Small warehouses and assembly plants keep goods on wheel-less racks, and staff lose hours moving them by hand truck. They need an autonomous indoor delivery robot that backs under a rack, raises it, carries it to the next station and sets it down. Anyone passing must be able to send it off from a touch screen at standing height. It works among untrained people, on sealed floors with joints, short ramps, dust and spilt drinks.

Dealers sell and service it with hand tools. They must be able to change the battery in five minutes, set down a load without power, and push a stopped robot aside.

The maker is a sheet-metal and machine shop. It plans 400 robots a year, has 60,000 euros for tooling, and has no machinery for large plastic mouldings.

| Target | Value |
|---|---|
| Payload | 150 kg, centre of gravity up to 0.9 m above the floor |
| Racks (given) | underside at 370 mm, 700 mm between legs; 20 mm clearance when entering, and 20 mm off the floor when carried |
| Load surface | at least 550 x 400 mm |
| Raising time | at most 10 s |
| Length, width, height | at most 900, 550, 1,500 mm |
| Own mass | at most 100 kg |
| Speed | at least 1 m/s |
| Laden, from rest | 3 degree ramps, 5 mm sills |
| Run time | 10 h, out laden and back empty, moving half the time |
| People in its path | ISO 3691-4, PL d, both directions |
| Pushes | 100 N on the screen without toppling; 200 N on covers; 300 N by foot on a rear emergency stop |
| Charging dock (given) | contacts 100 and 137 mm above the floor, beacon at 119 mm |
| Cost | 11,000 euros at the factory, 22,000 at the dealer |

## Design

**1. Heights and loads set by the rack**

The rack's underside is at 370 mm. With 20 mm to spare, the lowered deck must stay under 350 and rise past 390. I put its top at 338 and give it 60 mm of stroke, so it reaches 398. That leaves 32 mm on entry and carries the rack up to 28 mm off the floor.

My estimate by assembly comes to about 98 kg for the robot, 10 of it ballast against toppling, so I size with that. Laden, it is 248 kg or 2,433 N. A 3 degree ramp takes 2,433 x sin 3° = 127 N, and rolling at 3 % another 73 N.

**2. Standing on casters, driving on sprung wheels**

Two central drive wheels turn the robot on the spot; a steered wheel would need room to swing round. The choice is which wheels to spring. Sprung casters would let the deck lean under an off-centre rack. So four casters are fixed to the frame, 570 x 326 mm apart, with all four lifting points inside their swivel axes, and the drive wheels are sprung.

Each 170 mm hub motor sits on a trailing arm pivoted 155 mm ahead of its axle and 62 mm up. A spring squeezed by 41 mm at 9.66 N/mm gives 396 N, or 255 N at the tyre; with the wheel's own weight it is about 305 N. The casters carry the whole payload, so tyre grip doesn't depend on it.

At a friction of 0.7, forward drive presses the tyres down: 2 x 0.7 x 305 / (1 - 0.7 x 62/155) = 593 N. In reverse drive, or braking from forward travel, the sign turns, and 334 N is left. The ramp needs 200 N, and the motors give 2 x 12 N m / 0.085 m = 282 N continuously. At 135 rpm the speed is 1.2 m/s.

**3. Lifting inside a flat body**

A scissor lift is the obvious rival. With its arms at 10 degrees it needs 1,610 N / tan 10° = 9.1 kN of thrust to start payload and deck, and it fills the middle of the body. Four screw jacks at the corners leave that space to electronics. Four motors would have to be kept in step and paid for, so the cost aim decides: one gear motor and one toothed belt turn all four.

With dry Tr16x3 threads (friction 0.24), 1,610 N takes 1,610 x 7.25 mm x 0.32 = 3.7 N m of the motor's 7. At 150 rpm the stroke lasts 8 s. The screws hold the load by themselves, so the lift has no brake. Without power, a 6 mm hexagon key in the motor's hand drive moves the deck.

Each steel ram slides in a dry bush, and its nut floats inside, so the screw takes no side load. A loose ring clamps each ram to the deck wherever it stands. The deck is 5 mm S235, 646 x 456 mm, on 25 x 5 ribs that dip into the recessed lid of the electronics bay. That lid also catches spills.

**4. A frame built in layers**

From the bottom: a 15 mm steel plate as ballast, a 5 mm S355 base with the battery on it, a tray for servo drive and contactor, the belt, a middle plate, the bay with the jacks, and a 4 mm S355 top plate. A tube frame would take height from the battery and need many more welds. The ballast stays 20 mm off the floor: the crest of a 3 degree ramp takes 285 mm x tan 1.5° = 7 mm of that, and a sill 5.

The middle plate is 6 mm aluminium; in steel it would weigh about 7 kg more, and weight serves better low down, as ballast under the base. Jack columns are aluminium too.

The switch panel stands on two tall 20 x 5 lugs. A 300 N foot at the stop button puts 252 N on the nearer one: 252 x 98 mm / 62.5 mm³ = 395 MPa at its lowest screw hole, over the yield of 355. So the tray's shelf stands 1.5 mm behind the lugs and backs them.

**5. Stopping for people at both ends**

A bumper would have to give way over the braking distance. The tyres slow the laden robot at 334 / 248 = 1.35 m/s², so 1.2 m/s takes 0.53 m, which is no bumper. I use two safety laser scanners and a safety controller, acting directly on contactor, torque and brakes.

Down 3 degrees the robot slows at 0.83 m/s². With 225 ms of response it needs 0.27 + 0.86 = 1.1 m; a field of 1.5 m covers that, wear and scanner tolerance on a dry floor; wet floors are to be tested. At a friction of 0.4 a wet ramp takes 2.4 m, so the fields must grow; those tests set by how much. The body is 482 mm wide, so fields 100 mm wider on each side make 682 and leave 9 mm to each rack leg; whether steering and scanner errors fit into that has to be worked out.

The scanners look out through a black slot between skirt and rim. Each plane is 236 mm high and dips 4 degrees, to find people lying down. Two plain scanners in opposite corners of the slot serve navigation.

**6. Screen, mast and covers under a tooling limit**

The mast is an aluminium extrusion: one die gives cable chambers, screw ports and grooves for the light strips. A 100 N push at 1.33 m puts 101 N m into its foot, so a folded channel stiffens the top plate there. The screen leans 23 degrees, its middle 1.24 m up.

Injection moulds for the body covers would use up the tooling money. Skirts, rim and bay lid are vacuum formed from ABS. Only the screen housing's two halves and the camera pod are moulded, and these are small enough to buy in.

**7. Energy and wiring**

The pack holds 25.6 V x 50 Ah = 1,280 Wh, of which I count on 1,150. I estimate a mean draw of 114 W for the stated duty, about 2 W of it to roll the ballast, so it lasts 10.1 h. Wheel cables have loops for the suspension. Signal cables rise through two grommets in the middle plate; those from the screen come down inside the mast and run aft above the scan planes.

**Making**

- Frame plates, brackets and panels: laser and press brake. The base is drilled and tapped after welding, so that heat doesn't move the holes.
- Posts, columns, rams, spacers: turned from bar or tube.
- Trailing arms: milled from flat bar.
- Large covers: formed by a supplier, with 1 to 2 degrees of draft, openings routed.
- Bought: hub motors with brakes, casters, jack screws, belt drive, batteries, scanners, controllers, computers, screen, cameras.

**Assembly and service**

1. Weld posts, caster arms and pivot lugs to the base; machine and coat it; fit casters, trailing arms and springs, then the ballast plate under the floor.
2. Fit tray, charging contacts and switch panel.
3. Build jacks, motor and belt on the middle plate at a bench, and lower it on.
4. Fit electronics and scanners, then the top plate with rim and mast.
5. Screw each ram down to its stop, which levels all four; fit lid and deck.
6. Fit cameras and screen, then the skirts, with eight screws driven level through the slot.
7. Slide the battery in from the rear and shut its hatch with four screws.

**Check against the brief**

- Payload: tips at (2,433 - 610) N x 0.263 m / (248 kg x 0.65 m) = 3.0 m/s², twice the braking. At full grip forward the drives could reach 593 / 248 = 2.4 m/s², close to the 2.6 where it tips, and in curves it tips from about 1.8. So the control keeps to 1.0 m/s² along and 0.7 across, and the safety controller cuts the drives at half of either tipping value, 1.3 and 0.9: with these limits, tipping is met by calculation. If an uneven floor leaves two diagonal casters carrying all, each takes 911 N. Casters for 80 kg, or 785 N, would miss that, so these are rated at 100 kg, or 981 N; a load 31 mm off-centre towards one uses up the difference (70 N x 657 mm / 1,471 N), so racks loaded further off-centre need stronger ones. The strength of deck, jacks and caster arms is still to be worked out.
- Rack clearance on entry 32 mm, for 20; deck 646 x 456 mm, for 550 x 400; raising time 8 s, for 10: met. Carried, the rack has 28 mm at the upper stop, but 20.5 if the motor stops at the switch, 6 mm lower, and the deck sags 1.5: the end of the stroke has to be set and measured.
- Size about 779 x 482 x 1,335 mm, over screen and switch knob, for 900 x 550 x 1,500: met.
- Mass about 98 kg estimated, 10 of it ballast, for at most 100: too close to call until weighed. If it is over, the ballast can shrink only until 96.2 kg are left, for the screen push.
- Speed 1.2 m/s, for 1, and 3 degree ramp, 200 N of 282: met by calculation.
- Sills: 5 mm takes 911 N x 0.576 = 525 N. Forward it passes, with 593 N of grip on a dry floor; in reverse the limit from rest is about 2 mm. Missed in reverse, where the trailing arms take load off the tyres. So routes must cross sills forward, after a turn on the spot; can the buyer accept that?
- Run time 10.1 h estimated, with hardly any margin: to be tested. An ageing pack falls short, so a larger one or a lower draw must be found. With every trip laden I expect about 9 h.
- People: PL d of the whole chain is to be validated. A person lying within 0.43 m of an end is under the plane, and the flanks have no safety-rated cover. A carried rack's legs stand outside the 682 mm fields, so people in their way aren't detected: missed. The safety scanners must change places with the plain ones, to see the flanks too, in a slot low enough for level planes under 200 mm; the room has to be worked out. With a rack up, their fields must reach past its legs and blank only these.
- Screen push: forward or back, the empty robot topples at about 185 N, so 100 N is met. Sideways, with the casters swung inward and no ballast, 863 N x 0.141 m / 1.33 m = 91 N would fall short. So the 10 kg plate under the floor brings the robot to 98 kg, for 961 N x 0.141 m / 1.33 m = 102 N at the screen's upper edge: only 2 % over, on an estimated mass, so a tipping test must show it; if that fails, the casters must stand further apart. The 100 N take at least 96.2 kg on the scales, so a lighter robot needs a heavier plate. It rocks on its springs earlier, from about 60 N forward and 40 N sideways.
- Covers at 200 N, rear stop at 300 N: to be tested, once the lug's stress with the shelf behind it has been worked out.
- Dock contacts at 100 and 137 mm, receiver at 119: met.
- Hand tools: hexagon keys open hatch, skirts, deck and lid: met. Battery change in five minutes: to be tested. Setting down without power: met, by hand key, but it takes 20 screw turns x 20:1 = 400 turns. Pushing aside: the key that frees the brakes needs power, which a flat pack can't give. So a reserve battery on the control board feeds that circuit, for 10 Wh / 16 W = 0.6 h: met by calculation.
- Dust, spilt drinks and floor joints: not shown, and the slot is open; to be tested.
- Cost: not costed. At 400 a year, the robot must be priced against 11,000 and 22,000 euros, and moulds, dies and forming tools against 60,000. The single lift motor and the formed covers serve it.

The model that follows still lacks the scanners' new places and the lower slot. Both must be in before release, and so must the larger fields for wet floors and the buyer's answer on sills.

design.py (build123d, millimetres) builds the pieces and their assembly, and ends with product, the parts list, where each made piece names the folder of its shop programs. Its other words: bodies: what moves as one, the first standing still; joins: how the copies of a body hold; joints: a tree, each at 0 in the pose drawn; holds_by: the pair that keeps a setting, or hand, or load; stops: copies that meet at the end of a range; couples: gears, screws, belts and cables; rolls: how it runs on the floor; springs: their two ends; cables: drawn only; order: each copy with the way it comes from, and how far; show: about six seconds of the product at work; along: threaded on before the wire is fixed; in_place: wound, tied or threaded where it sits; carries: the load of its use; yearly: how many are made in a year; spec: the ratings, loads, sizes and flows of such a product; drives: what moves each axis; tools: tool points with their payload; unit: two parts of one bought reducer or screw. Part 1 of 4:

FILE: design.py
"""Autonomous logistics robot for 150 kg, with a lifting deck and a touch-screen mast. The mast end, -x, is the front."""
import functools
import math

from build123d import *


# ---------------------------------------------------------------- sizes: stock and threads
THICK, PLATE, SHEET, THIN = 10, 5, 2, 1.5
PITCH = {3: 0.5, 4: 0.7, 5: 0.8, 6: 1, 8: 1.25, 12: 1.75}
CORE = {3: 2.5, 4: 3.3, 5: 4.2, 6: 5, 8: 6.8, 12: 10.2}  # tap drills
CLEAR = {3: 3.4, 4: 4.5, 5: 5.5, 6: 6.6, 8: 9}  # ISO 273, medium
SINK = 2.24  # ISO 10642 head, in thread diameters
POINT = 0.3  # length of a drill's point, in diameters
LEAD_IN = 0.5
SPIGOT_PLAY = 0.3  # of a spigot or tenon in a laser-cut hole
BUSH_PRESS = 0.06  # of a wrapped bush in its seat
MOULD_WALL, MOULD_DRAFT = 2.5, 1
MOULD_FILLET = MOULD_WALL / 2  # where two walls meet
EDGE_BREAK = 0.4  # of cut edges that a hand meets
PILOT = 2.7  # for 3.5 thread-forming screws
UP, UNDER, FORE, AFT, LEFT, RIGHT = (0, 0, 1), (0, 0, -1), (-1, 0, 0), (1, 0, 0), (0, -1, 0), (0, 1, 0)


def four(x, y, at=(0, 0)):
    return [(at[0] + i * x, at[1] + k * y) for i in (-1, 1) for k in (-1, 1)]


def pair(x, y):
    return [(x, -y), (x, y)]


def round_each(centres, pattern):
    return [(x + u, y + v) for x, y in centres for u, v in pattern]


# ---------------------------------------------------------------- sizes: body covers
# A plan is half length, half width, corner radius, and the radii of the bowed sides and ends.
SKIRT_PLAN = (370, 241, 80, 4500, 1400)
SKIRT_Z, SKIRT_CREASE, SKIRT_TOP = 64, 186, 222
SKIRT_WALL, SKIRT_DRAFT, SKIRT_OPENING = 2.5, 1.5, 50
SKIRT_SHOULDER = [(13, 189, 2), (38, SKIRT_TOP, 12)]  # inset, height, radius
SEAM_X, SEAM_GAP = 101, 0.6
SONAR_Y, SONAR_Z, SONAR_D = 14, 171, 16
CONTACT_ZS, CONTACT_L, CONTACT_H, CONTACT_DEPTH, CONTACT_SCREW_Y = (100, 137), 84, 8, 20, 28
DOCK_EYE_Z, DOCK_EYE_D = 119, 12
OPENING_GAP = 1  # all round what stands in an opening of the front skirt
BLOCK_W, BLOCK_DEPTH, BLOCK_H, BLOCK_HOLE, GLUE_GAP = 30, 18, 14, 9, 0.1
INSERT_D, INSERT_L, INSERT_SEAT = 5, 8, 4.3  # M4 heat-set insert, and the hole of what is screwed to it, which bears on its face
END_BLOCK_YS, FLANK_BLOCK_X, BLOCK_PLAY = (110, 135), 235, 0.3  # blocks that slide under and over wing and shelf
PANEL_BLOCK_X, HANGER_BLOCK_X, PANEL_BLOCK_Z = 78, 130, 165  # blocks that carry a bracket or hanger
HANGER_T, HANGER_REACH, HANGER_SCREW_Z, HANGER_TOP, ARCH = 3, 7, 233, 240, (66, 192, 12)  # reach past the block's screw; arch: half width, top, radius
CLINCH_NUT = (5.4, 0.9, 7.9, 2)  # M4: shank and body, across and high
RIM_PLAN = (348, 231, 75, 4500, 1400)
RIM_Z, RIM_TOP, RIM_WALL, RIM_LEAN, RIM_EDGE, RIM_FLANGE, RIM_LIP = 288, 327, 3, 1, 4, 26, 8
RIM_SCREWS = [*four(220, 209), *pair(0, 214), *pair(328, 90)]
APRON_X, COLLAR_Y, COLLAR_GAP = -296, 138, 0.5
ROUTED_R = 5  # corners of the rim's opening and of the collar in it
COLLAR_SCREWS = pair(-323, 126)
LINER_GAP, LINER_TAB, LINER_TAB_W = 2, 24, 24
LINER_SIDE_TAB_X, LINER_END_TAB_Y, LINER_KEY_HOLE = 50, 70, 12
LINER_NOTCH = (98, 12, 30)  # for a scanner's cable: y, width, height

# ---------------------------------------------------------------- sizes: frame
FLOOR_Z, WING_Z, TRAY_Z, MIDDLE_Z, TOP_Z = 35, 100, 135, 213, 320  # undersides
TRAY_T, MIDDLE_T, TOP_T = 3, 6, 4
FLOOR_TOP, WING_TOP, TRAY_TOP, MIDDLE_TOP, TOP_TOP = FLOOR_Z + PLATE, WING_Z + PLATE, TRAY_Z + TRAY_T, MIDDLE_Z + MIDDLE_T, TOP_Z + TOP_T
RISER_X, FLOOR_Y, WING_X, WING_INSET, MIDDLE_INSET, TOP_INSET = 195, 150, 216, 5, 45, 6
ARM_X, ARM_Y = 92, 206  # the arms of wing and shelf, which back the skirts at their seams
FRONT_LUG_X, LUG_Y, LUG_W, LUG_TOP, LUG_ZS = -339, 62, 24, 165, (130, 155)
LUG_NOTCH, LUG_RELIEF, BASE_BEND = 17, 6, 7.5
REAR_LUG_X, REAR_LUG_YS, REAR_LUG_TOP = 352, (90, 110), 182  # the battery passes between them
FLOOR_EDGE = [(180, FLOOR_Y), (215, REAR_LUG_YS[0]), (300, REAR_LUG_YS[0]), (330, REAR_LUG_YS[1]), (REAR_LUG_X - LUG_NOTCH, REAR_LUG_YS[1])]  # clear of the rear casters
FLOOR_WINDOWS = [(-70, 180, 130), (250, 120, 110)]  # x, length, width
# Ballast under the floor brings the robot to 98 kg, so that 100 N on the screen don't topple it sideways.
BALLAST, BALLAST_X, BALLAST_SCREWS, BOLT_ROOM = (330, 260, 15), 25, pair(-125, 98) + pair(170, 118), 30  # room for a socket round each spring bolt
WALL_Y, WALL_FRONT, WALL_TOP = 160, -178, 65  # inside of the side walls, which pass under the axles
WALL_EAR, WALL_DIP = (22, 35), (70, 13)  # round the pivot: height over it, and foot behind it; under the axle: height of its centre, and radius
WALL_WEB = (138, 120)  # top of the web from tower to rear post, at its root and tip
TOWER_XS, TOWER_GUSSET, TOWER_FLANGE_Y, TOWER_SCREWS = (96, 160), (55, 130), 183.5, four(20, 176, (128, 0))
POST_D, POST_SPIGOT, POST_HEX, POST_STUD, POST_TAP = 25, (12, 4), 19, 18, 16
POST_RELIEF = (6.2, 3)  # DIN 76 for M8
INNER_POST = (262, 118)  # at a scanner's corner the upper post stands in the liner's shadow
TOP_WINDOW = (336, 280, 12)  # every screw of computer, board and safety controller lies under it
LID_T, LID_DEPTH, LID_PLAY, LID_FLANGE, LID_DRAFT, LID_RADII = 1.6, 25, 1, 12, 2, (2, 4)  # its wall as formed from 2 mm sheet
LID_SCREWS = [*four(120, 146), *pair(0, 146), (-174, 0), (174, 0)]
SEAL_T, SEAL_SQUEEZE = 1.5, 0.5  # foam, squeezed by a third
LID_Z = TOP_TOP + SEAL_T - SEAL_SQUEEZE
GROMMETS, GROMMET_HOLE, GROMMET_LIP = pair(15, 112), 44, 2

# ---------------------------------------------------------------- sizes: wheels
CASTERS = four(285, 163)
CASTER_D, CASTER_TRAIL, CASTER_W, CASTER_GAP = 75, 22, 56, 16
CASTER_PLATE, CASTER_HOLES, CASTER_NECK, CASTER_AXLE = (70, 60), four(27, 22), 88, 8
WHEEL_D, WHEEL_W, WHEEL_Y, HUB_D = 170, 50, 195, 140
AXLE_Z, AXLE_D, AXLE_FLATS, AXLE_END, AXLE_PLAY = WHEEL_D / 2, 16, 14, 70, 0.1
CASTER_ARM = (-145, 20, 56, 12)  # from the rear caster's axis: x and half width of its root, and of its tail
# All four casters stand on the frame. Each drive wheel trails on a carrier that a spring presses down: 396 N give 255 N at the tyre, and 305 N with its own weight.
# So the drive wheels bear 610 N of the empty robot's 960, and the casters the rest and the whole payload.
PIVOT_X, PIVOT_Z, ROCK = -155, 62, 5.5  # 5.5 degrees each way let a wheel rise or drop 15
PIVOT_D, PIVOT_PLAY, PIVOT_HOLE, PIVOT_END_PLAY = 20, 0.04, 12.5, 0.4
PIVOT_HEAD_D, FORK_GAP = 25, 2  # the sleeve's head slides in the side wall, so the fork may be 2 wider than the journal, give or take 1
PIVOT_BUSH_D, PIVOT_BUSH_L, PIVOT_FLANGE = 23, 16.5, (30, 1.5)  # ISO 3547 flanged dry bush 20 x 23 x 16.5
PIVOT_LUG_W, PIVOT_LUG_R, PIVOT_TENON = 46, 17, (24, 4)
CARRIER_XS, CARRIER_W, CARRIER_Z, CARRIER_STEP = (PIVOT_X - 18, 26), 40, 46, (-28, 80)  # step: x, and the height ahead of it
JOURNAL_L = CARRIER_W + 2 * PIVOT_FLANGE[1] + PIVOT_END_PLAY
SLEEVE_L = JOURNAL_L + FORK_GAP + PLATE + 1
CARRIER_Y, PIVOT_LUG_Y = WALL_Y - FORK_GAP - JOURNAL_L / 2, WALL_Y - FORK_GAP - JOURNAL_L - THICK / 2
CARRIER_SEAT = AXLE_Z - AXLE_FLATS / 2 - CARRIER_Z
CARRIER_H = CARRIER_SEAT + AXLE_FLATS - 1  # 1 under the cap, which squeezes the axle
CAP, CAP_HOLES, CAP_TAP = (50, CARRIER_W, THICK), four(16, 11), 14
SPRING_X, SPRING_Z, SPRING_POCKET, SPRING_WAY = -55, 74, 35, 17  # its seat in the carrier, and the hole for the sleeve
SPRING_D, SPRING_WIRE, SPRING_COILS, SPRING_L, SPRING_FREE = 34, 4, 10, 80, 121  # 9.7 N/mm
SPRING_SLEEVE, SPRING_HEAD, SPRING_PILOT, SPRING_TAP = (9, 12), (36, 6), (25.5, 4), 20  # bore and outside; across flats and height; diameter and height
STOP_WASHER_D, STOP_WASHER_BORE, STOP_WASHER_T = 23, 12.5, 4
SWING = math.radians(ROCK)
SPRING_CAP_Z = round(PIVOT_Z + (SPRING_Z - PIVOT_Z + (SPRING_X + STOP_WASHER_D / 2 - PIVOT_X) * math.sin(SWING)) / math.cos(SWING), 1) + STOP_WASHER_T  # its washer ends the rise
SPRING_CAP_L = SPRING_Z + SPRING_L - SPRING_CAP_Z
STRAP, STRAP_SCREW, STRAP_XS = (20, 2), (-305, 0), (-297, -316, -346)  # anti-static strap: its end, its bend, and where it meets the floor

# ---------------------------------------------------------------- sizes: deck and lift
GUARD_INSET, GUARD_W, GUARD_T, GUARD_WAY, GUARD_WAY_D = 6, 4, 2, (-60, -170), 10  # finger guard under the deck's edge
GUARD_GAP = 4  # under the lowered deck, which is flat within 1, and whose tail sags 1.5 at most under the rated load
DECK_Z, DECK_INSET, DECK_FRONT, DECK_CORNER = RIM_TOP + GUARD_T + GUARD_GAP, 3, -301, 25
LIFT = 60  # stroke
JACK_X, JACK_Y, JACK_HOLE = 210, 149, 20
JACKS = four(JACK_X, JACK_Y)
RAM_SCREWS = four(19, 13.5)
DECK_PORTS, DECK_PORT_D = [(-JACK_X, 0), *pair(73, 186)], 32
DECK_MOUTHS = [(JACK_HOLE, JACKS), (DECK_PORT_D, DECK_PORTS)]
DECK_CROSS = (105, 136)
DECK_TAPS = [p for r in DECK_CROSS for p in ((-r, 0), (r, 0), (0, -r), (0, r))]
RIB_X, RIB_Y, RIB_H, BLANK_D = 160, 132, 25, 40  # outside of the frame under the deck; the blanks that shut its ports
COLUMN_D, COLUMN_BORE, COLUMN_WEB, COLUMN_EYE, COLUMN_PCD, COLUMN_TAP = 64, 34, 11, 24, 54, 12
COLUMN_L, COLUMN_SPIGOTS = TOP_Z - MIDDLE_TOP, (36, 40)  # in the middle plate and in the top plate
COLUMN_HOLES = four(*[COLUMN_PCD / 2 * math.cos(math.radians(45))] * 2)
JOURNAL_D, BEARING_D, BEARING_W, INNER_RING_D = 12, 28, 8, 17.1  # 6001
BEARING_SEAT = BEARING_D - 0.01  # K7
BEARING_ZS = (MIDDLE_Z, MIDDLE_Z + BEARING_W + COLUMN_WEB)
BUSH_D, BUSH_L = 36, 20  # ISO 3547 dry bush 32 x 36 x 20
RAM_D, RAM_PLAY = 32, 0.08  # e8
RAM_Z = TOP_TOP - BUSH_L - LIFT
RAM_L = DECK_Z - RAM_Z
RAM_FLANGE, RAM_HEAD_D, RAM_FLOAT, RAM_CLAMP = (37, 2.5), 58, 0.5, 0.2  # float all round in the head; the gap that lets the head squeeze
JACK_CAP_D, JACK_CAP_T, JACK_CAP_PRESS, JACK_CAP_BOSS = 24, 3, 0.08, (16, 2)
NIPPLE = (6, 5, 8, 1.5)  # DIN 3405 flush grease nipple: shank and head, across and high
SCREW_D, SCREW_LEAD, SCREW_COLLAR, SCREW_RELIEF = 16, 3, (17, 3), (12.4, 4)  # Tr16x3
NUT_D, NUT_L, NUT_FLOAT = 25, 20, 0.5
NUT_LOCK_Z, NUT_LOCK_L, NUT_LOCK_DEPTH, NUT_LOCK_HOLE = 8, 5, 2.5, 5
SCREW_TOP = RAM_Z + NUT_L + LIFT
END_TAP, END_WASHER = 14, (6.4, 18, 1.6)  # ISO 7093 M6
PULLEY_Z, PULLEY_W, PULLEY_D, PULLEY_FLANGE, PULLEY_TEETH, JOURNAL_FLAT = 188, 20, 56.2, (62, 1.5), 36, 5  # HTD 5M
SPACER_D, SPACER_PLAY, SPACER_L = 16, 0.1, MIDDLE_Z - PULLEY_Z - PULLEY_W
BELT_W, BELT_T = 15, 2.2
IDLERS = pair(120, 52) + pair(0, 60)  # they give the belt its stock length of 2100
IDLER_Z, IDLER_D, IDLER_W, IDLER_BORE, IDLER_FLANGE = PULLEY_Z - 1, 32, 18, 17, 30
TENSIONER_D, TENSIONER_HEAD, TENSIONER_THROW, TENSIONER_HOLE = 18, (27, 6), 3, 8.5
TENSIONER_L = MIDDLE_T - 0.5  # short of the plate, so that the screw clamps it
TENSIONERS = pair(IDLERS[1][0], IDLERS[1][1] + TENSIONER_THROW)
MOTOR_X, MOTOR_HOLES, MOTOR_SPIGOT, GEARHEAD, MOTOR_CAN = 180, four(28, 28), (30, 3), (70, 62), (57, 130)
MOTOR_PORT = (10, 36)  # across and up, on the driver's end
HAND_DRIVE = (6, 8)  # hexagon socket in the tail of the motor's worm: across flats, depth
SWITCH_D, SWITCH_L, SWITCH_ZS = 8, 40, (RAM_Z + 5, RAM_Z + LIFT - 6)  # they see the ram's foot pass

# ---------------------------------------------------------------- sizes: electrics
BATTERY, BATTERY_X, BATTERY_PLAY = (430, 170, 94), PLATE / 2 - RISER_X, 1  # its front stops on the base's riser
BATTERY_NOSE, NOSE_Z, BATTERY_HANDLE = (28, 60, 15), 110, (32, 110, 12)
NOSE_PLAY = (0.2, 0.8)  # in the socket: at the flanks, which centre the battery in its tray, and over and under, where the base's two bends scatter
HATCH_ZS, HATCH_SCREW_ZS, HATCH_TONGUE_W, HATCH_LIP_Z, HATCH_GAP, HATCH_R = (47, 138), (62, 122), 120, 85, 2, 6
PAD, PAD_Z, PAD_T, PAD_SQUEEZE, PAD_R = (100, 30), 65, 6, 2, 8  # foam, squeezed by a third
TRAY_XS, TRAY_BEND, TRAY_FOOT_Y, TRAY_GUIDE_Z = (-178, -118, 185), 4, 108, 52  # front, start of the feet, end of the walls
TRAY_SIDE, TRAY_SCREWS = BATTERY[1] / 2 + BATTERY_PLAY + TRAY_T, pair(-75, 100) + pair(150, 100)
SHELF_X, SHELF_INSET, SHELF_POST_HOLE, SHELF_SCREW_X, SHELF_RISE, SHELF_STUD = 195, 6, POST_D + 3, 332, TRAY_Z - WING_TOP, 8
SHELF_LUG_GAP = 1.5  # pushed by the switch panel, the rear lugs bear on the shelf's edge
EAR = 3  # thickness of the fixing ears of bought units
SOCKET_AT, SOCKET, SOCKET_HOLES = (-220, 0), (30, 96, 25), pair(0, 55)
DRIVE_AT, DRIVE, DRIVE_HOLES = (45, 0), (150, 97, 35), four(81, 34)
CONTACTOR_AT, CONTACTOR, CONTACTOR_HOLES = (238, -14), (44, 44, 44), pair(0, 29)
FUSE_AT, FUSE, FUSE_HOLES = (-282, -92), (60, 26, 32), pair(0, 20)  # on the wing, right behind the front skirt
BRANCH_AT, BRANCH, BRANCH_HOLES, BRANCH_WAY = (292, 25), (30, 84, 24), pair(0, 48), (14, 76, 3)  # open to the hand in the rear of the slot, under the scan plane
COMPUTER_AT, COMPUTER, COMPUTER_HOLES = (-90, 80), (130, 100, 45), four(50, 55)
BOARD_AT, BOARD, BOARD_HOLES, STANDOFF_L, STUD_L = (-88, -80), (150, 100, 1.6), four(70, 45), 10, 5
BOARD_Z = MIDDLE_TOP + STANDOFF_L
BOARD_PLUGS = {"supply": (67, -32), "coil": (69, -19), "brakes": (69, -10), "drive": (69, 2), "battery": (69, 15), "rear stop": (69, 28),
               "lift": (54, 44), "rail": (40, 44), "computer": (26, 44), "release": (8, 44), "head": (-10, 44), "power": (-24, 44), "stop": (-38, 44),
               "lights": (-69, 22), "safety": (-69, -9), "low": (-40, -44), "high": (-25, -44), "guard": (28, -44), "front": (44, -44)}
SCANNER_AT, SCANNER_D, SCANNER_H = (300, 158), 48, 60  # one in the rear right corner and one in the front left, so that each sees an end and a flank
SCANNER_FOOT, SCANNER_HOLES, SCANNER_PORT_Z = (-21, 10, -42), [(-14, -34), (3, -34)], 17  # foot: from x to x, and its inner end
SCANNER_RECESS, SCANNER_PLATE_X = 16, -30  # for the screw of the post below, and the plate's corner beside it
SAFETY_AT, SAFETY_Z, SAFETY_TILT = (288, -80), 236, 4  # a safety scanner at each end: the centre of its scan plane, which dips outward to meet a lying person
SAFETY_W, SAFETY_R, SAFETY_BODY_H, SAFETY_PLANE, SAFETY_H, SAFETY_HOOD = 80, 10, 44, 62, 86, (56, 52)  # heights from its base; hood: across, at its root and tip
SAFETY_TAPS, SAFETY_TAP, SAFETY_PORT = [(-16, 14), (16, 14)], 10, (-24, -20)  # in its flank: along and up; its plug, underneath
SAFETY_BRACKET_X, SAFETY_BRACKET_W, SAFETY_BRACKET_Z, SAFETY_FLANGE = 283, 52, 178, 24  # middle, width, lower edge, reach over the middle plate
SAFETY_FLANGE_HOLE, SAFETY_NOTCH_X, SAFETY_GAP = 16, 245, 1  # from the flank, and each side of the middle; the back of the middle plate's notch, and its room at the sides
CONTROLLER_AT, CONTROLLER, CONTROLLER_HOLES = (104, -114), (90, 80, 45), four(56, 20)  # the safety controller
PLUG, LONG_PLUG, POWER_PLUG = (9, 9, 4), (9, 9, 10), (12, 12, 6)  # how much of a keyed plug stands out of its socket
USB_A, USB_C, RJ45 = (16, 8, 18), (12, 6.5, 14), (14, 13, 18)  # moulded plugs
# Sockets of the bought units: the face, the place on it across and up (on top and underneath: x and y), and the plug
SOCKET_PORTS = {"plus": (UP, 0, -36, POWER_PLUG), "can": (UP, 0, -21, PLUG), "dock plus": (UP, 0, -7, PLUG), "dock minus": (UP, 0, 7, PLUG),
                "minus": (UP, 0, 21, POWER_PLUG), "charger": (UP, 0, 36, PLUG)}
FUSE_PORTS = {"in": (UP, 18, 0, POWER_PLUG), "out": (AFT, 0, 22, POWER_PLUG)}
DRIVE_PORTS = {"plus": (AFT, -21, 25, POWER_PLUG), "minus": (FORE, 21, 22, POWER_PLUG), "left": (LEFT, -60, 17, PLUG), "right": (RIGHT, -60, 17, PLUG),
               "can": (LEFT, -41, 27, PLUG), "brakes": (LEFT, -29, 27, PLUG), "board return": (LEFT, -17, 27, PLUG), "encoders": (LEFT, -5, 27, PLUG),
               "lift return": (RIGHT, -35, 27, PLUG)}
CONTACTOR_PORTS = {"in": (AFT, -7, 22, POWER_PLUG), "out": (FORE, -7, 25, POWER_PLUG), "board": (RIGHT, 10, 34, PLUG), "rail": (RIGHT, -10, 34, PLUG), "coil": (LEFT, -10, 36, PLUG)}
BRANCH_PORTS = {name: (UNDER, 0, 12 * k - 30, LONG_PLUG) for k, name in enumerate(("release", "board", "precharge", "battery in", "lift", "rail in"))}
COMPUTER_PORTS = {"front scanner": (FORE, -38, 11, USB_A), "floor camera": (FORE, -20, 30, USB_A), "front camera": (FORE, 0, 30, USB_A), "ethernet": (FORE, 22, 30, RJ45),
                  "rear scanner": (AFT, -1, 11, USB_A), "speaker": (AFT, 14, 28, PLUG), "supply": (LEFT, 28, 33, PLUG)}
CONTROLLER_PORTS = {name: (UP, -20, 18 * k - 27, POWER_PLUG) for k, name in enumerate(("encoders", "board", "rear", "front"))}
CLIP_H, DUCT_CLIP_X, DUCT_PITCH, DUCT_LANES, WHEEL_CLIP = 14, -295, 13, 8, (-95, 115)
TRAY_RUN_Y, LEAD_CLIP_X = 68, TRAY_XS[0] + 10  # the long leads on the tray, and the clip that holds the battery lead off its front edge
SPEAKER_AT, SPEAKER_HOLES, SPEAKER_PORTS = (-275, 0), four(27, 27), (16, 10)
CONTACT_PLATE_T, CONTACT_PLATE_Z, CONTACT_TAP, SONAR_SCREW_Y = 10, (88, 184), 12, 21
TERMINAL_Y, TERMINAL_L, TERMINAL_STUD, TERMINAL_HOLE = 14, 12, 8, 9
RING_LUG, WAVE_WASHER = (4.3, 8, 0.8, 14), (4.3, 9, 0.5)  # bore, outside, thickness, and the lug's reach
PANEL_Z, PANEL_SCREW_ZS, PANEL_PORT_Z, PANEL_WINDOW_Z = (140, 183), (150, 172), 160, 181  # the skirt is open over hatch and panel, up to its ledge
BRAKE_SWITCH, MAIN_SWITCH, CHARGE_SOCKET, REAR_STOP = (-70, 16), (-26, 22), (20, 20), (68, 22)  # y and thread; 16 or more are free between their heads
PANEL_PORTS = [BRAKE_SWITCH, MAIN_SWITCH, CHARGE_SOCKET, REAR_STOP]
FITTING_L, FITTING_COLLAR, KNOB, MUSHROOM = 35, (28, 10), (8, 32, 26), (40, 14, 24)  # knob: width, length, reach; mushroom: across, from and to

# ---------------------------------------------------------------- sizes: mast and head
MAST_FRONT, MAST_REAR, MAST_Y, MAST_TOP, MAST_WALL, MAST_CORNERS = -347, -308, 105, 1129, 3, (6, 4)
MAST_L = MAST_TOP - RIM_TOP
DIFFUSER_L = MAST_L - 0.5
MAST_WEB_Y, MAST_PORT_XS, MAST_BOSS, MAST_TAP = 75, (-331, -319), 11, 18
MAST_RIB = (9, 10)  # behind the pod's standoffs: depth, width
MAST_PORTS = [p for x in MAST_PORT_XS for p in pair(x, MAST_WEB_Y)]
MAST_WAY = (-326, 20, 100)  # cable way: x, length, width
LIGHT_X, LIGHT_W, LIGHT_SLOT, LIGHT_DEPTH, LIGHT_LIP, LIGHT_PLAY = -322, 12, 15, 8, 2, 0.2
FOOT_X, FOOT_Y, FOOT_Z, FOOT_SCREWS = -172, 104, 290, four(40, 75, (-230, 0))
HEAD_AT, HEAD_TILT = (-358.5, 1239), 23
HEAD_W, HEAD_H, HEAD_DEPTH, HEAD_R = 298, 208, 48, 26
GLASS_BORDER, GLASS_T, LEDGE, LCD = 3.5, 2, 17, (260, 168, 7)
BACK_W = HEAD_DEPTH - MOULD_WALL
CHIN_W, CHIN_R = 39.5, 13  # the bezel's lower wall ends in a land at this depth, and rises to the corners
SIDE_SCREWS, TOP_SCREWS = four(139, 68), [(u, HEAD_H / 2 - 10) for u in (-50, 50)]
BACK_SCREWS = SIDE_SCREWS + TOP_SCREWS
BACK_WELL = 3  # the screws' heads lie below the back's face
SEAT_W = BACK_W - BACK_WELL  # where the back bears on the bezel's bosses and on the bracket
NECK_REAR, NECK_R = [(MAST_REAR, MAST_TOP), (-298, 1228), (-278, 1294)], 4
NECK_BOSSES, BOSS_D = four(50, 25), 7.5
BRACKET_T, BRACKET_Y, BRACKET_VS, BRACKET_FOOT = 4, 63.5, (-86, -15, 100), (-345, -311.5, 88)  # gussets' middle; foot, top of the gussets, top
BRACKET_W = SEAT_W - BRACKET_T  # its front face
BEZEL_BOSSES = [(SIDE_SCREWS, SEAT_W), (TOP_SCREWS, BRACKET_W)]  # the upper two clamp the bracket
BRACKET_WINDOWS = [(-66, 80, 22), (66, 70, 34)]  # height on the head, width, height
NECK_Z, NECK_WAY_D = MAST_TOP + 21, 10  # where the lights' leads pass the gussets
DISPLAY_BOARD, DISPLAY_HOLES = (96, 88, 1.6), four(43, 39)
STOP_BUTTON, POWER_BUTTON = (-100, 26, 16), (45, 17, 12)  # along the wall, depth, thread
BUTTON_PLAY, BUTTON_L, STOP_CAP = 0.2, 30, (0.6, 3)  # heights of the stop button's flange and cap
POD_Z, POD_WALL, POD_R, POD_ROOT, POD_NOSE = 1076, 3, 6, 68, 56
POD_SIDE = [(MAST_FRONT, 1122), (-385, 1121), (-397, 1062), (MAST_FRONT, 1028)]
POD_WINDOW, POD_UNDER_WINDOW, WINDOW_T = (99, 50, 5), (74, 22, 3), 1
POD_SCREW_Y, POD_SCREW_SEAT, POD_STANDOFF, POD_STUD = 30, 3, 20, 8
POD_WAYS, POD_WAY_D = (1070, 1100), 25  # for the cameras' cables and their plugs
CAMERA, CAMERA_SCREW_Y, CAMERA_AT = (60, 18, 12), 22, 14
POD_EYE, WINDOW_PLAY = (CAMERA[0] + 2, CAMERA[1] - 2, 3), 0.3  # the opening behind each window; all round a window in its recess
CAMERA_BRACKET = (80, 10, 26, 23)  # width, half the upright middle, upper and lower leg
CAMERA_SLOT = (17, 8)  # passes the camera's USB-C plug


# ---------------------------------------------------------------- outlines and sections
def plan_points(plan, inset=0):
    """Sizes of a plan drawn in by inset; where its corner meets the side and the end; the corner's centre."""
    a, b, r, side_r, end_r = (v - inset for v in plan)
    x = y = 0
    for _ in range(12):
        y = b - side_r + math.sqrt((side_r - r) ** 2 - x * x)
        x = a - end_r + math.sqrt((end_r - r) ** 2 - y * y)
    side = (x * side_r / (side_r - r), b - side_r + (y - b + side_r) * side_r / (side_r - r))
    end = (a - end_r + (x - a + end_r) * end_r / (end_r - r), y * end_r / (end_r - r))
    return a, b, r, side_r, end_r, side, end, (x, y)


def plan_face(plan, inset=0):
    a, b, r, side_r, end_r, (sx, sy), (ex, ey), _ = plan_points(plan, inset)
    with BuildSketch() as outline:
        with BuildLine():
            for k in (1, -1):
                RadiusArc((k * ex, -k * ey), (k * ex, k * ey), -end_r)
                RadiusArc((k * ex, k * ey), (k * sx, k * sy), -r)
                RadiusArc((k * sx, k * sy), (-k * sx, k * sy), -side_r)
                RadiusArc((-k * sx, k * sy), (-k * ex, k * ey), -r)
        make_face()
    return outline.sketch


def rounded_edges(points):
    """Lines through points, with an arc at each point that has a radius."""
    edges, last = [], Vector(points[0][:2])
    for before, here, after in zip(points, points[1:], points[2:]):
        corner, r = Vector(here[:2]), here[2] if len(here) > 2 else 0
        a, b = ((Vector(p[:2]) - corner).normalized() for p in (before, after))
        half = math.radians(a.get_angle(b)) / 2
        start, end = (corner + way * (r / math.tan(half)) for way in (a, b))
        edges.append(Edge.make_line(last, start))
        if r:
            edges.append(Edge.make_three_point_arc(start, corner + (a + b).normalized() * (r / math.sin(half) - r), end))
        last = end
    return [*edges, Edge.make_line(last, Vector(points[-1][:2]))]


def beside(points, by):
    """The same run of lines and arcs, moved to its left."""
    ways = [(Vector(q[:2]) - Vector(p[:2])).normalized() for p, q in zip(points, points[1:])]
    moved = []
    for p, a, b in zip(points, [ways[0], *ways], [*ways, ways[-1]]):
        middle = (a + b).normalized()
        q = Vector(p[:2]) + Vector(-middle.Y, middle.X) * (by / middle.dot(a))
        moved.append((q.X, q.Y, *[r - by * math.copysign(1, a.cross(b).Z) for r in p[2:]]))
    return moved


def wall(points, near, far):
    one, other = beside(points, near), beside(points, far)
    ends = [Edge.make_line(one[k][:2], other[k][:2]) for k in (0, -1)]
    face = Face(Wire([*rounded_edges(one), ends[1], *rounded_edges(other), ends[0]]))
    return face if face.normal_at().Z > 0 else -face


def bent(points, t, radius=None):
    """Section of bent sheet about its middle line. The inside radius is one thickness, unless given."""
    r = (radius or t) + t / 2
    return wall([points[0], *[(*p, r) for p in points[1:-1]], points[-1]], -t / 2, t / 2)


def round_plan(plan, section):
    """A section (x outward from the plan's outline, y up) revolved along each of the plan's eight arcs."""
    a, b, r, side_r, end_r, (sx, sy), (ex, ey), (cx, cy) = plan_points(plan)
    end, side = math.degrees(math.asin(ey / end_r)), math.degrees(math.asin(sx / side_r))
    arcs = [((a - end_r, 0), end_r, -end, 2 * end), ((cx, cy), r, end, 90 - side - end),
            ((0, b - side_r), side_r, 90 - side, 2 * side), ((-cx, cy), r, 90 + side, 90 - side - end)]
    with BuildPart() as ring:
        for turn in (0, 180):
            for centre, radius, start, sweep_by in arcs:
                at = Rot(0, 0, turn) * Location(centre)
                revolve(at * Rot(0, 0, start) * Pos(radius, 0, 0) * Rot(90, 0, 0) * section, Axis(at.position, (0, 0, 1)), sweep_by)
    return ring.part


def turned(points):
    """A solid of revolution about z, from radius and height points."""
    with BuildPart() as part:
        with BuildSketch(Plane.XZ):
            with BuildLine():
                Polyline(*points, close=True)
            make_face()
        revolve(axis=Axis.Z)
    return part.part


def ring(bore, outside, height, z=0):
    return turned([(bore / 2, z), (outside / 2, z), (outside / 2, z + height), (bore / 2, z + height)])


def tap_depth(m, depth):
    return depth + 3 * PITCH[m]


@functools.cache
def tapped(m, depth):
    """A blind tapped hole, down from z = 0, with its core hole and the drill's point."""
    core, deep = CORE[m], tap_depth(m, depth)
    return turned([(0, 0), (m / 2, 0), (m / 2, -depth), (core / 2, -depth), (core / 2, -deep), (0, -deep - POINT * core)])


@functools.cache
def countersink(m):
    return turned([(0, 0), (SINK * m / 2, 0), (0, -SINK * m / 2)])


def circles(*groups):
    """Circles for holes: each group is a diameter and its centres."""
    with BuildSketch() as sketch:
        for d, centres in groups:
            with Locations(*centres):
                Circle(d / 2)
    return sketch.sketch


def span(x0, x1, y0, y1):
    return Face(Wire.make_polygon([(x0, y0), (x1, y0), (x1, y1), (x0, y1)]))


def aim(point, way):
    """A place whose z points along way."""
    return Plane(origin=point, z_dir=way).location


BOTTOM = (Align.CENTER, Align.CENTER, Align.MIN)
DOWN = Rot(180, 0, 0)
FAR = 500


# ---------------------------------------------------------------- frame
def skirt_inset(z):
    return (z - SKIRT_Z) * math.tan(math.radians(SKIRT_DRAFT))


def block_place(z, x=None, y=None, side=1):
    """Where a skirt block's glue face lies on the skirt's inside, its x pointing inward: at x on a side, or at y on an end."""
    a, b, _, side_r, end_r, *_ = plan_points(SKIRT_PLAN, skirt_inset(z) + SKIRT_WALL + GLUE_GAP)
    radius = end_r if x is None else side_r
    angle = math.asin((y if x is None else x) / radius)
    reach = math.sqrt(radius ** 2 - BLOCK_W ** 2 / 4)
    if x is None:
        centre, out = Vector(side * (a - radius), 0, z), Vector(side * math.cos(angle), math.sin(angle))
    else:
        centre, out = Vector(0, side * (b - radius), z), Vector(math.sin(angle), side * math.cos(angle))
    return Plane(origin=centre + out * reach, x_dir=-out, z_dir=(0, 0, 1)).location


HUNG_BLOCKS = [block_place(PANEL_BLOCK_Z, x=end * HANGER_BLOCK_X, side=side) for end in (-1, 1) for side in (-1, 1)]
HUNG_BLOCKS += [block_place(PANEL_BLOCK_Z, x=k * PANEL_BLOCK_X, side=side) for side in (-1, 1) for k in (-1, 1)]
GUIDE_BLOCKS = [place for end, y, under, over in zip((-1, 1), END_BLOCK_YS, (WING_Z, TRAY_Z), (WING_TOP, TRAY_TOP)) for k in (-1, 1)
                for place in (block_place(under - BLOCK_PLAY - BLOCK_H, y=k * y, side=end), block_place(over, x=end * FLANK_BLOCK_X, side=k))]
BLOCK_SCREWS = [tuple((place * Pos(BLOCK_HOLE, 0, 0)).position)[:2] for place in HUNG_BLOCKS]
FRONT_CASTERS, REAR_CASTERS = CASTERS[:2], CASTERS[2:]
SCANNER_POSTS, INNER_POSTS = CASTERS[::3], [(k * INNER_POST[0], k * INNER_POST[1]) for k in (-1, 1)]
UPPER_POSTS, SHELF_SCREWS = CASTERS[1:3] + INNER_POSTS, pair(SHELF_SCREW_X, CASTERS[3][1])
SPEAKER_SCREWS, SOCKET_SCREWS, FUSE_SCREWS = round_each([SPEAKER_AT], SPEAKER_HOLES), round_each([SOCKET_AT], SOCKET_HOLES), round_each([FUSE_AT], FUSE_HOLES)
WING_TAPS, SPRINGS = [*SPEAKER_SCREWS, *SOCKET_SCREWS, *FUSE_SCREWS, STRAP_SCREW], pair(SPRING_X, CARRIER_Y)
LUG_HOLES = [(y, z) for y in (-LUG_Y, LUG_Y) for z in LUG_ZS]
HATCH_SCREWS, PANEL_SCREWS = ([(k * sum(REAR_LUG_YS) / 2, z) for k in (-1, 1) for z in heights] for heights in (HATCH_SCREW_ZS, PANEL_SCREW_ZS))


def ledge_face(end, inset, root, notch_x, notch_y):
    """A plate that fills one end of the skirt, with two arms that run on to the seams, and a notch for the lugs."""
    with BuildSketch() as ledge:
        add(plan_face(SKIRT_PLAN, inset))
        for x0, x1, y in ((-FAR, ARM_X, FAR), (0, root, ARM_Y), (notch_x, FAR, notch_y)):
            add(span(*sorted((end * x0, end * x1)), -y, y), mode=Mode.SUBTRACT)
    return ledge.sketch

def make_base_plate():
    """A low floor for the battery, a wing over the front casters, lugs for the end panels, and side walls with an ear for a pivot, a tower for the middle plate and a web over a caster arm.."""
    floor, wing, flange, side = FLOOR_Z + PLATE / 2, WING_Z + PLATE / 2, MIDDLE_Z - PLATE / 2, WALL_Y + PLATE / 2
    front, rear, (x0, x1), (y0, y1) = FRONT_LUG_X + PLATE / 2, REAR_LUG_X - PLATE / 2, TOWER_XS, REAR_LUG_YS
    edge, post_x, (ear, heel) = [(WALL_FRONT, FLOOR_Y), *FLOOR_EDGE], REAR_CASTERS[0][0] - POST_D / 2, WALL_EAR
    ports = [SPEAKER_AT, *[(SPEAKER_AT[0] + SPEAKER_PORTS[0] * math.cos(k * math.pi / 3), SPEAKER_PORTS[0] * math.sin(k * math.pi / 3)) for k in range(6)]]
    with BuildPart() as base:
        with BuildSketch(Plane.XY.offset(FLOOR_Z)):
            Polygon(*[(x, -y) for x, y in edge], *reversed(edge), align=None)
            for x, length, width in FLOOR_WINDOWS:
                with Locations((x, 0)):
                    RectangleRounded(length, width, 15, mode=Mode.SUBTRACT)
            with Locations(*pair(PIVOT_X, PIVOT_LUG_Y)):
                Rectangle(PIVOT_TENON[0] + SPIGOT_PLAY, THICK + SPIGOT_PLAY, mode=Mode.SUBTRACT)
        extrude(amount=PLATE)
        extrude(Plane.XZ * bent([(-WING_X, wing), (-RISER_X, wing), (-RISER_X, floor), (WALL_FRONT, floor)], PLATE, BASE_BEND), FLOOR_Y, both=True)
        extrude(Pos(0, 0, WING_Z) * ledge_face(-1, WING_INSET, WING_X, -FRONT_LUG_X - LUG_NOTCH, LUG_Y + LUG_W / 2 + LUG_RELIEF), PLATE)
        for k in (-1, 1):
            extrude(Plane.XZ.offset(k * LUG_Y) * bent([(front, LUG_TOP), (front, wing), (FRONT_LUG_X + LUG_NOTCH, wing)], PLATE, BASE_BEND), LUG_W / 2, both=True)
            extrude(Plane.XZ.offset(k * (y0 + y1) / 2) * bent([(rear, REAR_LUG_TOP), (rear, floor), (REAR_LUG_X - LUG_NOTCH, floor)], PLATE, BASE_BEND), (y1 - y0) / 2, both=True)
            extrude(Plane.YZ.offset(WALL_FRONT) * bent([(k * FLOOR_Y, floor), (k * side, floor), (k * side, WALL_TOP)], PLATE, BASE_BEND), x1 - WALL_FRONT, dir=AFT)
            extrude(Plane.YZ.offset(x0) * bent([(k * side, WALL_TOP), (k * side, flange), (k * TOWER_FLANGE_Y, flange)], PLATE, BASE_BEND), x1 - x0, dir=AFT)
            with BuildSketch(Plane.XZ.offset(k * side)):
                Polygon((TOWER_GUSSET[0], WALL_TOP), (x0, WALL_TOP), (x0, TOWER_GUSSET[1]), align=None)
                Polygon((WALL_FRONT, WALL_TOP), (PIVOT_X + heel, WALL_TOP), (PIVOT_X + PIVOT_LUG_R, PIVOT_Z + ear), (WALL_FRONT, PIVOT_Z + ear), align=None)
                Polygon((x1, WING_TOP), (post_x, WING_TOP), (post_x, WALL_WEB[1]), (x1, WALL_WEB[0]), align=None)
            extrude(amount=PLATE / 2, both=True)
        extrude(circles((CLEAR[6], round_each(FRONT_CASTERS, CASTER_HOLES)), (POST_SPIGOT[0] + SPIGOT_PLAY, FRONT_CASTERS), (CLEAR[8], SPRINGS),
                        (5, TRAY_SCREWS + BALLAST_SCREWS), (4, WING_TAPS), (SPEAKER_PORTS[1], ports)), WING_TOP, mode=Mode.SUBTRACT)
        extrude(Pos(0, 0, MIDDLE_Z) * circles((6, TOWER_SCREWS)), -PLATE, mode=Mode.SUBTRACT)
        extrude(Plane.XZ * circles((PIVOT_HEAD_D, [(PIVOT_X, PIVOT_Z)]), (2 * WALL_DIP[1], [(0, WALL_DIP[0])])), FAR, both=True, mode=Mode.SUBTRACT)
        extrude(Plane.YZ.offset(FRONT_LUG_X) * circles((5, LUG_HOLES)), PLATE, mode=Mode.SUBTRACT)
        extrude(Plane.YZ.offset(REAR_LUG_X) * circles((5, HATCH_SCREWS + PANEL_SCREWS)), -PLATE, mode=Mode.SUBTRACT)
    return base.part


def make_ballast_plate():
    """Screwed under the floor. It is drawn upside down: z = 0 is the face that meets the floor."""
    length, width, t = BALLAST
    with BuildPart() as plate:
        with BuildSketch():
            with Locations((BALLAST_X, 0)):
                RectangleRounded(length, width, THICK)
            add(circles((BOLT_ROOM, SPRINGS), (CLEAR[8], TRAY_SCREWS), (CLEAR[5], BALLAST_SCREWS)), mode=Mode.SUBTRACT)
        extrude(amount=t)
        with Locations(*[(x, y, t) for x, y in BALLAST_SCREWS]):
            add(countersink(5), mode=Mode.SUBTRACT)
    return plate.part


def make_pivot_lug():
    """Welded on the floor, inboard of a carrier."""
    foot, (wide, deep) = FLOOR_TOP - PIVOT_Z, PIVOT_TENON
    with BuildPart() as lug:
        with BuildSketch() as outline:
            Polygon((-PIVOT_LUG_W / 2, foot), (PIVOT_LUG_W / 2, foot), (PIVOT_LUG_R, PIVOT_LUG_R), (-PIVOT_LUG_R, PIVOT_LUG_R), align=None)
            fillet(outline.vertices().group_by(Axis.Y)[-1], THICK)
            add(span(-wide / 2, wide / 2, foot - deep, foot))
            Circle(12 / 2, mode=Mode.SUBTRACT)
        extrude(amount=THICK / 2, both=True)
    return lug.part


def make_lower_post():
    """Welded over a caster, on the wing or a caster arm, and tapped afterwards.."""
    r, (d, deep), high, c = POST_D / 2, POST_SPIGOT, MIDDLE_Z - WING_TOP, LEAD_IN
    with BuildPart() as post:
        add(turned([(0, -deep), (d / 2 - c, -deep), (d / 2, c - deep), (d / 2, 0), (r, 0), (r, high - c), (r - c, high), (0, high)]))
        add(Pos(0, 0, high) * tapped(8, POST_TAP), mode=Mode.SUBTRACT)
    return post.part


def make_upper_post():
    """A hexagon pillar whose M8 stud clamps the middle plate on a lower post or a nut.."""
    neck, wide = POST_RELIEF[0] / 2, POST_RELIEF[1]
    with BuildPart() as post:
        with BuildSketch():
            RegularPolygon(POST_HEX / 2, 6, major_radius=False)
        extrude(amount=COLUMN_L)
        add(turned([(0, 0), (neck, 0), (neck, -wide), (4, -wide), (4, 1 - POST_STUD), (3, -POST_STUD), (0, -POST_STUD)]))
        add(Pos(0, 0, COLUMN_L) * tapped(6, POST_TAP), mode=Mode.SUBTRACT)
    return post.part


LINER_X, LINER_Y = (v + COLUMN_D / 2 + LINER_GAP for v in (JACK_X, JACK_Y))
LINER_SCREWS = four(LINER_SIDE_TAB_X, LINER_Y - LINER_TAB + 9) + four(LINER_X - LINER_TAB + 9, LINER_END_TAB_Y)
HANGER_Y, HANGER_XS = LINER_Y + THIN, sorted(x for x, y in BLOCK_SCREWS if y > 0)
SCANNER_SCREWS = [(k * x, k * y) for k in (-1, 1) for x, y in round_each([SCANNER_AT], SCANNER_HOLES)]
COMPUTER_SCREWS, BOARD_SCREWS = round_each([COMPUTER_AT], COMPUTER_HOLES), round_each([BOARD_AT], BOARD_HOLES)
MOTOR_SCREWS, COLUMN_SCREWS, BRANCH_SCREWS = round_each([(MOTOR_X, 0)], MOTOR_HOLES), round_each(JACKS, COLUMN_HOLES), round_each([BRANCH_AT], BRANCH_HOLES)
SAFETY_FLANK, CONTROLLER_SCREWS = SAFETY_AT[1] - SAFETY_W / 2, round_each([CONTROLLER_AT], CONTROLLER_HOLES)
SAFETY_FLANGE_HOLES = [(SAFETY_BRACKET_X + k * SAFETY_FLANGE_HOLE, SAFETY_FLANK - SAFETY_FLANGE_HOLE) for k in (-1, 1)]
SAFETY_FLANGE_SCREWS = [(k * x, k * y) for k in (-1, 1) for x, y in SAFETY_FLANGE_HOLES]
MIDDLE_TAPS = {3: BOARD_SCREWS, 4: LINER_SCREWS + SCANNER_SCREWS + COMPUTER_SCREWS + BRANCH_SCREWS + CONTROLLER_SCREWS + SAFETY_FLANGE_SCREWS}
MIDDLE_DRILLED = {CLEAR[4]: COLUMN_SCREWS, CLEAR[5]: MOTOR_SCREWS}


def make_middle_plate():
    """The black floor of the scanner slot. It carries the jacks and the lift motor, each in a pilot hole. Its sides are cut back to the liner, for the skirts' hangers, and each end is notched for a safety scanner."""
    notch = SAFETY_W + 2 * HANGER_T + 2 * SAFETY_GAP
    with BuildPart() as plate:
        with BuildSketch():
            add(plan_face(SKIRT_PLAN, MIDDLE_INSET))
            with Locations(*four(ARCH[0] - LINER_GAP + FAR / 2, HANGER_Y + FAR / 2)):
                Rectangle(FAR, FAR, mode=Mode.SUBTRACT)
            with Locations(BRANCH_AT):
                RectangleRounded(*BRANCH_WAY, mode=Mode.SUBTRACT)
            with PolarLocations(0, 2), Locations((SAFETY_NOTCH_X, SAFETY_AT[1] - HANGER_T)):
                RectangleRounded(FAR, notch, MIDDLE_T / 2, align=(Align.MIN, Align.CENTER), mode=Mode.SUBTRACT)
            add(circles((COLUMN_SPIGOTS[0] + SPIGOT_PLAY, JACKS), (MOTOR_SPIGOT[0] + SPIGOT_PLAY, [(MOTOR_X, 0)]), (TENSIONER_D + SPIGOT_PLAY, TENSIONERS), (CLEAR[6], TOWER_SCREWS),
                        (CLEAR[8], CASTERS + INNER_POSTS + IDLERS[2:]), (GROMMET_HOLE, GROMMETS), *MIDDLE_DRILLED.items(), *MIDDLE_TAPS.items()), mode=Mode.SUBTRACT)
        extrude(amount=MIDDLE_T)
    return plate.part


def mast_way():
    return Pos(MAST_WAY[0], 0) * Rot(0, 0, 90) * Face(Wire(rounded_edges([(0, -MAST_WAY[1] / 2), *[(i * MAST_WAY[2] / 2, k * MAST_WAY[1] / 2, 6) for i, k in ((1, -1), (1, 1), (-1, 1), (-1, -1))], (0, -MAST_WAY[1] / 2)]))).clean()


def make_top_plate():
    """Ties the columns and posts together, and carries the rim and the mast."""
    with BuildPart() as plate:
        with BuildSketch():
            add(plan_face(RIM_PLAN, TOP_INSET))
            RectangleRounded(*TOP_WINDOW, mode=Mode.SUBTRACT)
            add(mast_way(), mode=Mode.SUBTRACT)
            add(circles((COLUMN_SPIGOTS[1] + SPIGOT_PLAY, JACKS), (CLEAR[4], COLUMN_SCREWS), (CLEAR[6], UPPER_POSTS + MAST_PORTS + FOOT_SCREWS), (GUARD_WAY_D, [GUARD_WAY]),
                        (4, RIM_SCREWS + COLLAR_SCREWS + LID_SCREWS)), mode=Mode.SUBTRACT)
        extrude(amount=TOP_T)
        with Locations(*[(x, y, TOP_T) for x, y in COLUMN_SCREWS]):
            add(countersink(4), mode=Mode.SUBTRACT)
    return plate.part


LID = (TOP_WINDOW[0] + 2 * LID_FLANGE, TOP_WINDOW[1] + 2 * LID_FLANGE)


def lid_body(inset):
    """All that lies above the lid's underside, drawn in by inset; z = 0 is the underside of its flange."""
    (length, width, r), (lip, floor), edge = TOP_WINDOW, LID_RADII, LID_PLAY + inset
    with BuildPart() as body:
        with BuildSketch(Plane.XY.offset(inset)):
            RectangleRounded(length - 2 * edge, width - 2 * edge, r - edge)
        extrude(amount=-LID_DEPTH, taper=LID_DRAFT)
        fillet(body.edges().group_by(Axis.Z)[0], floor - inset)
        with Locations((0, 0, inset)):
            Box(*LID, THICK, align=BOTTOM)
        fillet(body.faces().filter_by(Plane.XY).sort_by(Axis.Z)[1].inner_wires()[0].edges(), lip + inset)
    return body.part


def make_bay_lid():
    """Shuts the top plate's window, and catches what is spilt."""
    with BuildPart() as lid:
        add(lid_body(0))
        add(lid_body(LID_T), mode=Mode.SUBTRACT)
        extrude(circles((CLEAR[4], LID_SCREWS)), LID_T, mode=Mode.SUBTRACT)
    return lid.part


def make_lid_seal():
    with BuildPart() as seal:
        with BuildSketch():
            Rectangle(*LID)
            RectangleRounded(*TOP_WINDOW, mode=Mode.SUBTRACT)
            add(circles((CLEAR[4], LID_SCREWS)), mode=Mode.SUBTRACT)
        extrude(amount=SEAL_T)
    return seal.part


# ---------------------------------------------------------------- body covers
def skirt_line(start=SKIRT_Z - 1, end=SKIRT_OPENING):
    """The skirt's outside, from its lower edge over the ledge and shoulder to the slot."""
    return [(-skirt_inset(start), start), (-skirt_inset(SKIRT_CREASE), SKIRT_CREASE, 6), *[(-d, z, r) for d, z, r in SKIRT_SHOULDER], (-end, SKIRT_TOP)]


@functools.cache
def skirt(opening=SKIRT_OPENING):
    with BuildPart() as shell:
        add(round_plan(SKIRT_PLAN, wall(skirt_line(end=opening), 0, SKIRT_WALL)))
        split(bisect_by=Plane.XY.offset(SKIRT_Z))
    return shell.part


def make_front_skirt():
    with BuildPart() as cover:
        add(skirt())
        split(bisect_by=Plane.YZ.offset(-SEAM_X - SEAM_GAP / 2), keep=Keep.BOTTOM)
        with BuildSketch(Plane.YZ):
            add(circles((SONAR_D + 2 * OPENING_GAP, [(-SONAR_Y, SONAR_Z), (SONAR_Y, SONAR_Z)]), (DOCK_EYE_D + 2 * OPENING_GAP, [(0, DOCK_EYE_Z)])))
            with Locations(*[(0, z) for z in CONTACT_ZS]):
                SlotOverall(CONTACT_L + 2 * OPENING_GAP, CONTACT_H + 2 * OPENING_GAP)
        extrude(amount=-FAR, mode=Mode.SUBTRACT)
    return cover.part


def make_rear_skirt():
    with BuildPart() as cover:
        add(skirt())
        split(bisect_by=Plane.YZ.offset(SEAM_X + SEAM_GAP / 2))
        with BuildSketch(Plane.YZ):  # for the switch panel and the battery's hatch
            RectangleRounded(2 * (REAR_LUG_YS[1] + HATCH_GAP), 2 * PANEL_WINDOW_Z, HATCH_R + HATCH_GAP)
        extrude(amount=FAR, mode=Mode.SUBTRACT)
    return cover.part


def make_side_skirt():
    """Its top edge, in the slot, is trimmed straight."""
    half, (_, b, _, side_r, *_) = SEAM_X - SEAM_GAP / 2, plan_points(SKIRT_PLAN, SKIRT_OPENING)
    with BuildPart() as cover:
        add(skirt(SKIRT_OPENING + 3))
        extrude(span(-half, half, b - side_r + math.sqrt(side_r ** 2 - half ** 2), FAR), FAR, mode=Mode.INTERSECT)
    return cover.part


def make_skirt_block():
    """Glued inside a skirt."""
    with BuildPart() as block:
        with BuildSketch(Plane.XZ):
            Polygon((0, 0), (BLOCK_DEPTH, 0), (BLOCK_DEPTH, BLOCK_H), (skirt_inset(SKIRT_Z + BLOCK_H), BLOCK_H), align=None)
        extrude(amount=BLOCK_W / 2, both=True)
        extrude(circles((INSERT_D, [(BLOCK_HOLE, 0)])), BLOCK_H, mode=Mode.SUBTRACT)
    return block.part


def hanger(half, screws):
    """An angle under a skirt's blocks. Its upright stands in the slot, against the liner, where a level driver reaches its screws; their holes are wide, to set the seams."""
    y, foot = HANGER_Y + HANGER_T / 2, PANEL_BLOCK_Z - HANGER_T / 2
    with BuildPart() as angle:
        extrude(Plane.YZ * bent([(y, HANGER_TOP), (y, foot), (screws[0][1] + HANGER_REACH, foot)], HANGER_T), half, both=True)
        extrude(circles((INSERT_SEAT, screws)), PANEL_BLOCK_Z, mode=Mode.SUBTRACT)
        extrude(Plane.XZ * circles((CLEAR[5], [(x, HANGER_SCREW_Z) for x, _ in screws])), -FAR, mode=Mode.SUBTRACT)
    return angle.part


def make_skirt_hanger():
    """Holds a flank of the front or rear skirt.."""
    return hanger(BLOCK_W / 2, [(0, BLOCK_SCREWS[3][1])])


def make_skirt_bracket():
    """Carries a side skirt."""
    half, top, r = ARCH
    with BuildPart() as bracket:
        add(hanger(2 * PANEL_BLOCK_X - half, BLOCK_SCREWS[6:]))
        with BuildSketch(Plane.XZ):
            RectangleRounded(2 * half, 2 * top, r)
            add(span(-half, half, MIDDLE_Z - LINER_GAP, FAR))
        extrude(amount=-FAR, mode=Mode.SUBTRACT)
    return bracket.part


def rim_line(start=RIM_Z - 1, end=RIM_EDGE + 6):
    return [(RIM_LEAN * (RIM_Z - start) / (RIM_TOP - RIM_Z), start), (-RIM_LEAN, RIM_TOP, RIM_EDGE), (-end, RIM_TOP)]


def collar_face(gap):
    with BuildSketch() as sketch:
        add(plan_face(RIM_PLAN, RIM_LIP + gap))
        add(span(-FAR, APRON_X, gap - COLLAR_Y, COLLAR_Y - gap), mode=Mode.INTERSECT)
        fillet([v for v in sketch.vertices() if v.X < APRON_X - 1], ROUTED_R - gap)
    return sketch.sketch


def rim_opening():
    """Under the deck, and round the mast's collar."""
    with BuildSketch() as sketch:
        add(plan_face(RIM_PLAN, RIM_FLANGE))
        add(span(APRON_X, FAR, -FAR, FAR), mode=Mode.INTERSECT)
        fillet(sketch.vertices().group_by(Axis.X)[0], ROUTED_R)
        add(collar_face(0))
    return sketch.sketch


def make_rim():
    """The white band under the deck, with an apron at each side of the mast."""
    with BuildPart() as rim:
        add(round_plan(RIM_PLAN, wall(rim_line(), 0, RIM_WALL)))
        split(bisect_by=Plane.XY.offset(RIM_Z))
        extrude(Pos(0, 0, RIM_TOP) * plan_face(RIM_PLAN, RIM_EDGE + 4), -RIM_WALL)
        extrude(Pos(0, 0, RIM_TOP) * rim_opening(), -RIM_WALL, mode=Mode.SUBTRACT)
        extrude(circles((CLEAR[4], RIM_SCREWS)), RIM_TOP, mode=Mode.SUBTRACT)
    return rim.part


def make_liner():
    """One half of the black wall round the upper bay. It carries the skirts on clinch nuts. A hexagon key passes the hole in its seam, to the lift motor."""
    x, y, high, relief = LINER_X + THIN / 2, LINER_Y + THIN / 2, COLUMN_L - 1, (LINER_TAB_W + 4, 6)
    tab = bent([(-LINER_TAB, THIN / 2), (THIN / 2, THIN / 2), (THIN / 2, relief[1])], THIN)
    tabs = [Pos(k * LINER_SIDE_TAB_X, LINER_Y) * Rot(0, 0, 90) for k in (-1, 1)] + [Pos(k * LINER_X, LINER_END_TAB_Y) * Rot(0, 0, 90 - 90 * k) for k in (-1, 1)]
    with BuildPart() as liner:
        extrude(bent([(-x, SEAM_GAP / 2), (-x, y), (x, y), (x, SEAM_GAP / 2)], THIN, COLUMN_D / 2 + LINER_GAP), high)
        for place in tabs:
            with Locations(place):
                Box(4 * THIN, *relief, align=BOTTOM, mode=Mode.SUBTRACT)
            extrude(place * (Plane.XZ * tab), LINER_TAB_W / 2, both=True)
        with BuildSketch(Plane.YZ):
            add(circles((LINER_KEY_HOLE, [(0, GEARHEAD[1] / 2)])))
            add(span(-FAR, FOOT_Y + 2, FOOT_Z - MIDDLE_TOP - 2, FAR))
        extrude(amount=FAR, both=True, mode=Mode.SUBTRACT)
        with BuildSketch(Plane.YZ), Locations((LINER_NOTCH[0], 0)):
            RectangleRounded(LINER_NOTCH[1], 2 * LINER_NOTCH[2], 4)
        extrude(amount=FAR, mode=Mode.SUBTRACT)
        extrude(Plane.XZ * circles((CLINCH_NUT[0], [(x, HANGER_SCREW_Z - MIDDLE_TOP) for x in HANGER_XS])), -FAR, mode=Mode.SUBTRACT)
        extrude(circles((CLEAR[4], LINER_SCREWS)), THIN, mode=Mode.SUBTRACT)
    return liner.part


def carrier_sole(x):
    """Height of the carrier's sloped underside over its lowest face. At full drop it lies level on the lower stop washer."""
    return PIVOT_Z - (PIVOT_Z - FLOOR_TOP - STOP_WASHER_T) / math.cos(SWING) + (x - PIVOT_X) * math.tan(SWING) - CARRIER_Z


CARRIER_SLOPE_X = PIVOT_X - carrier_sole(PIVOT_X) / math.tan(SWING)
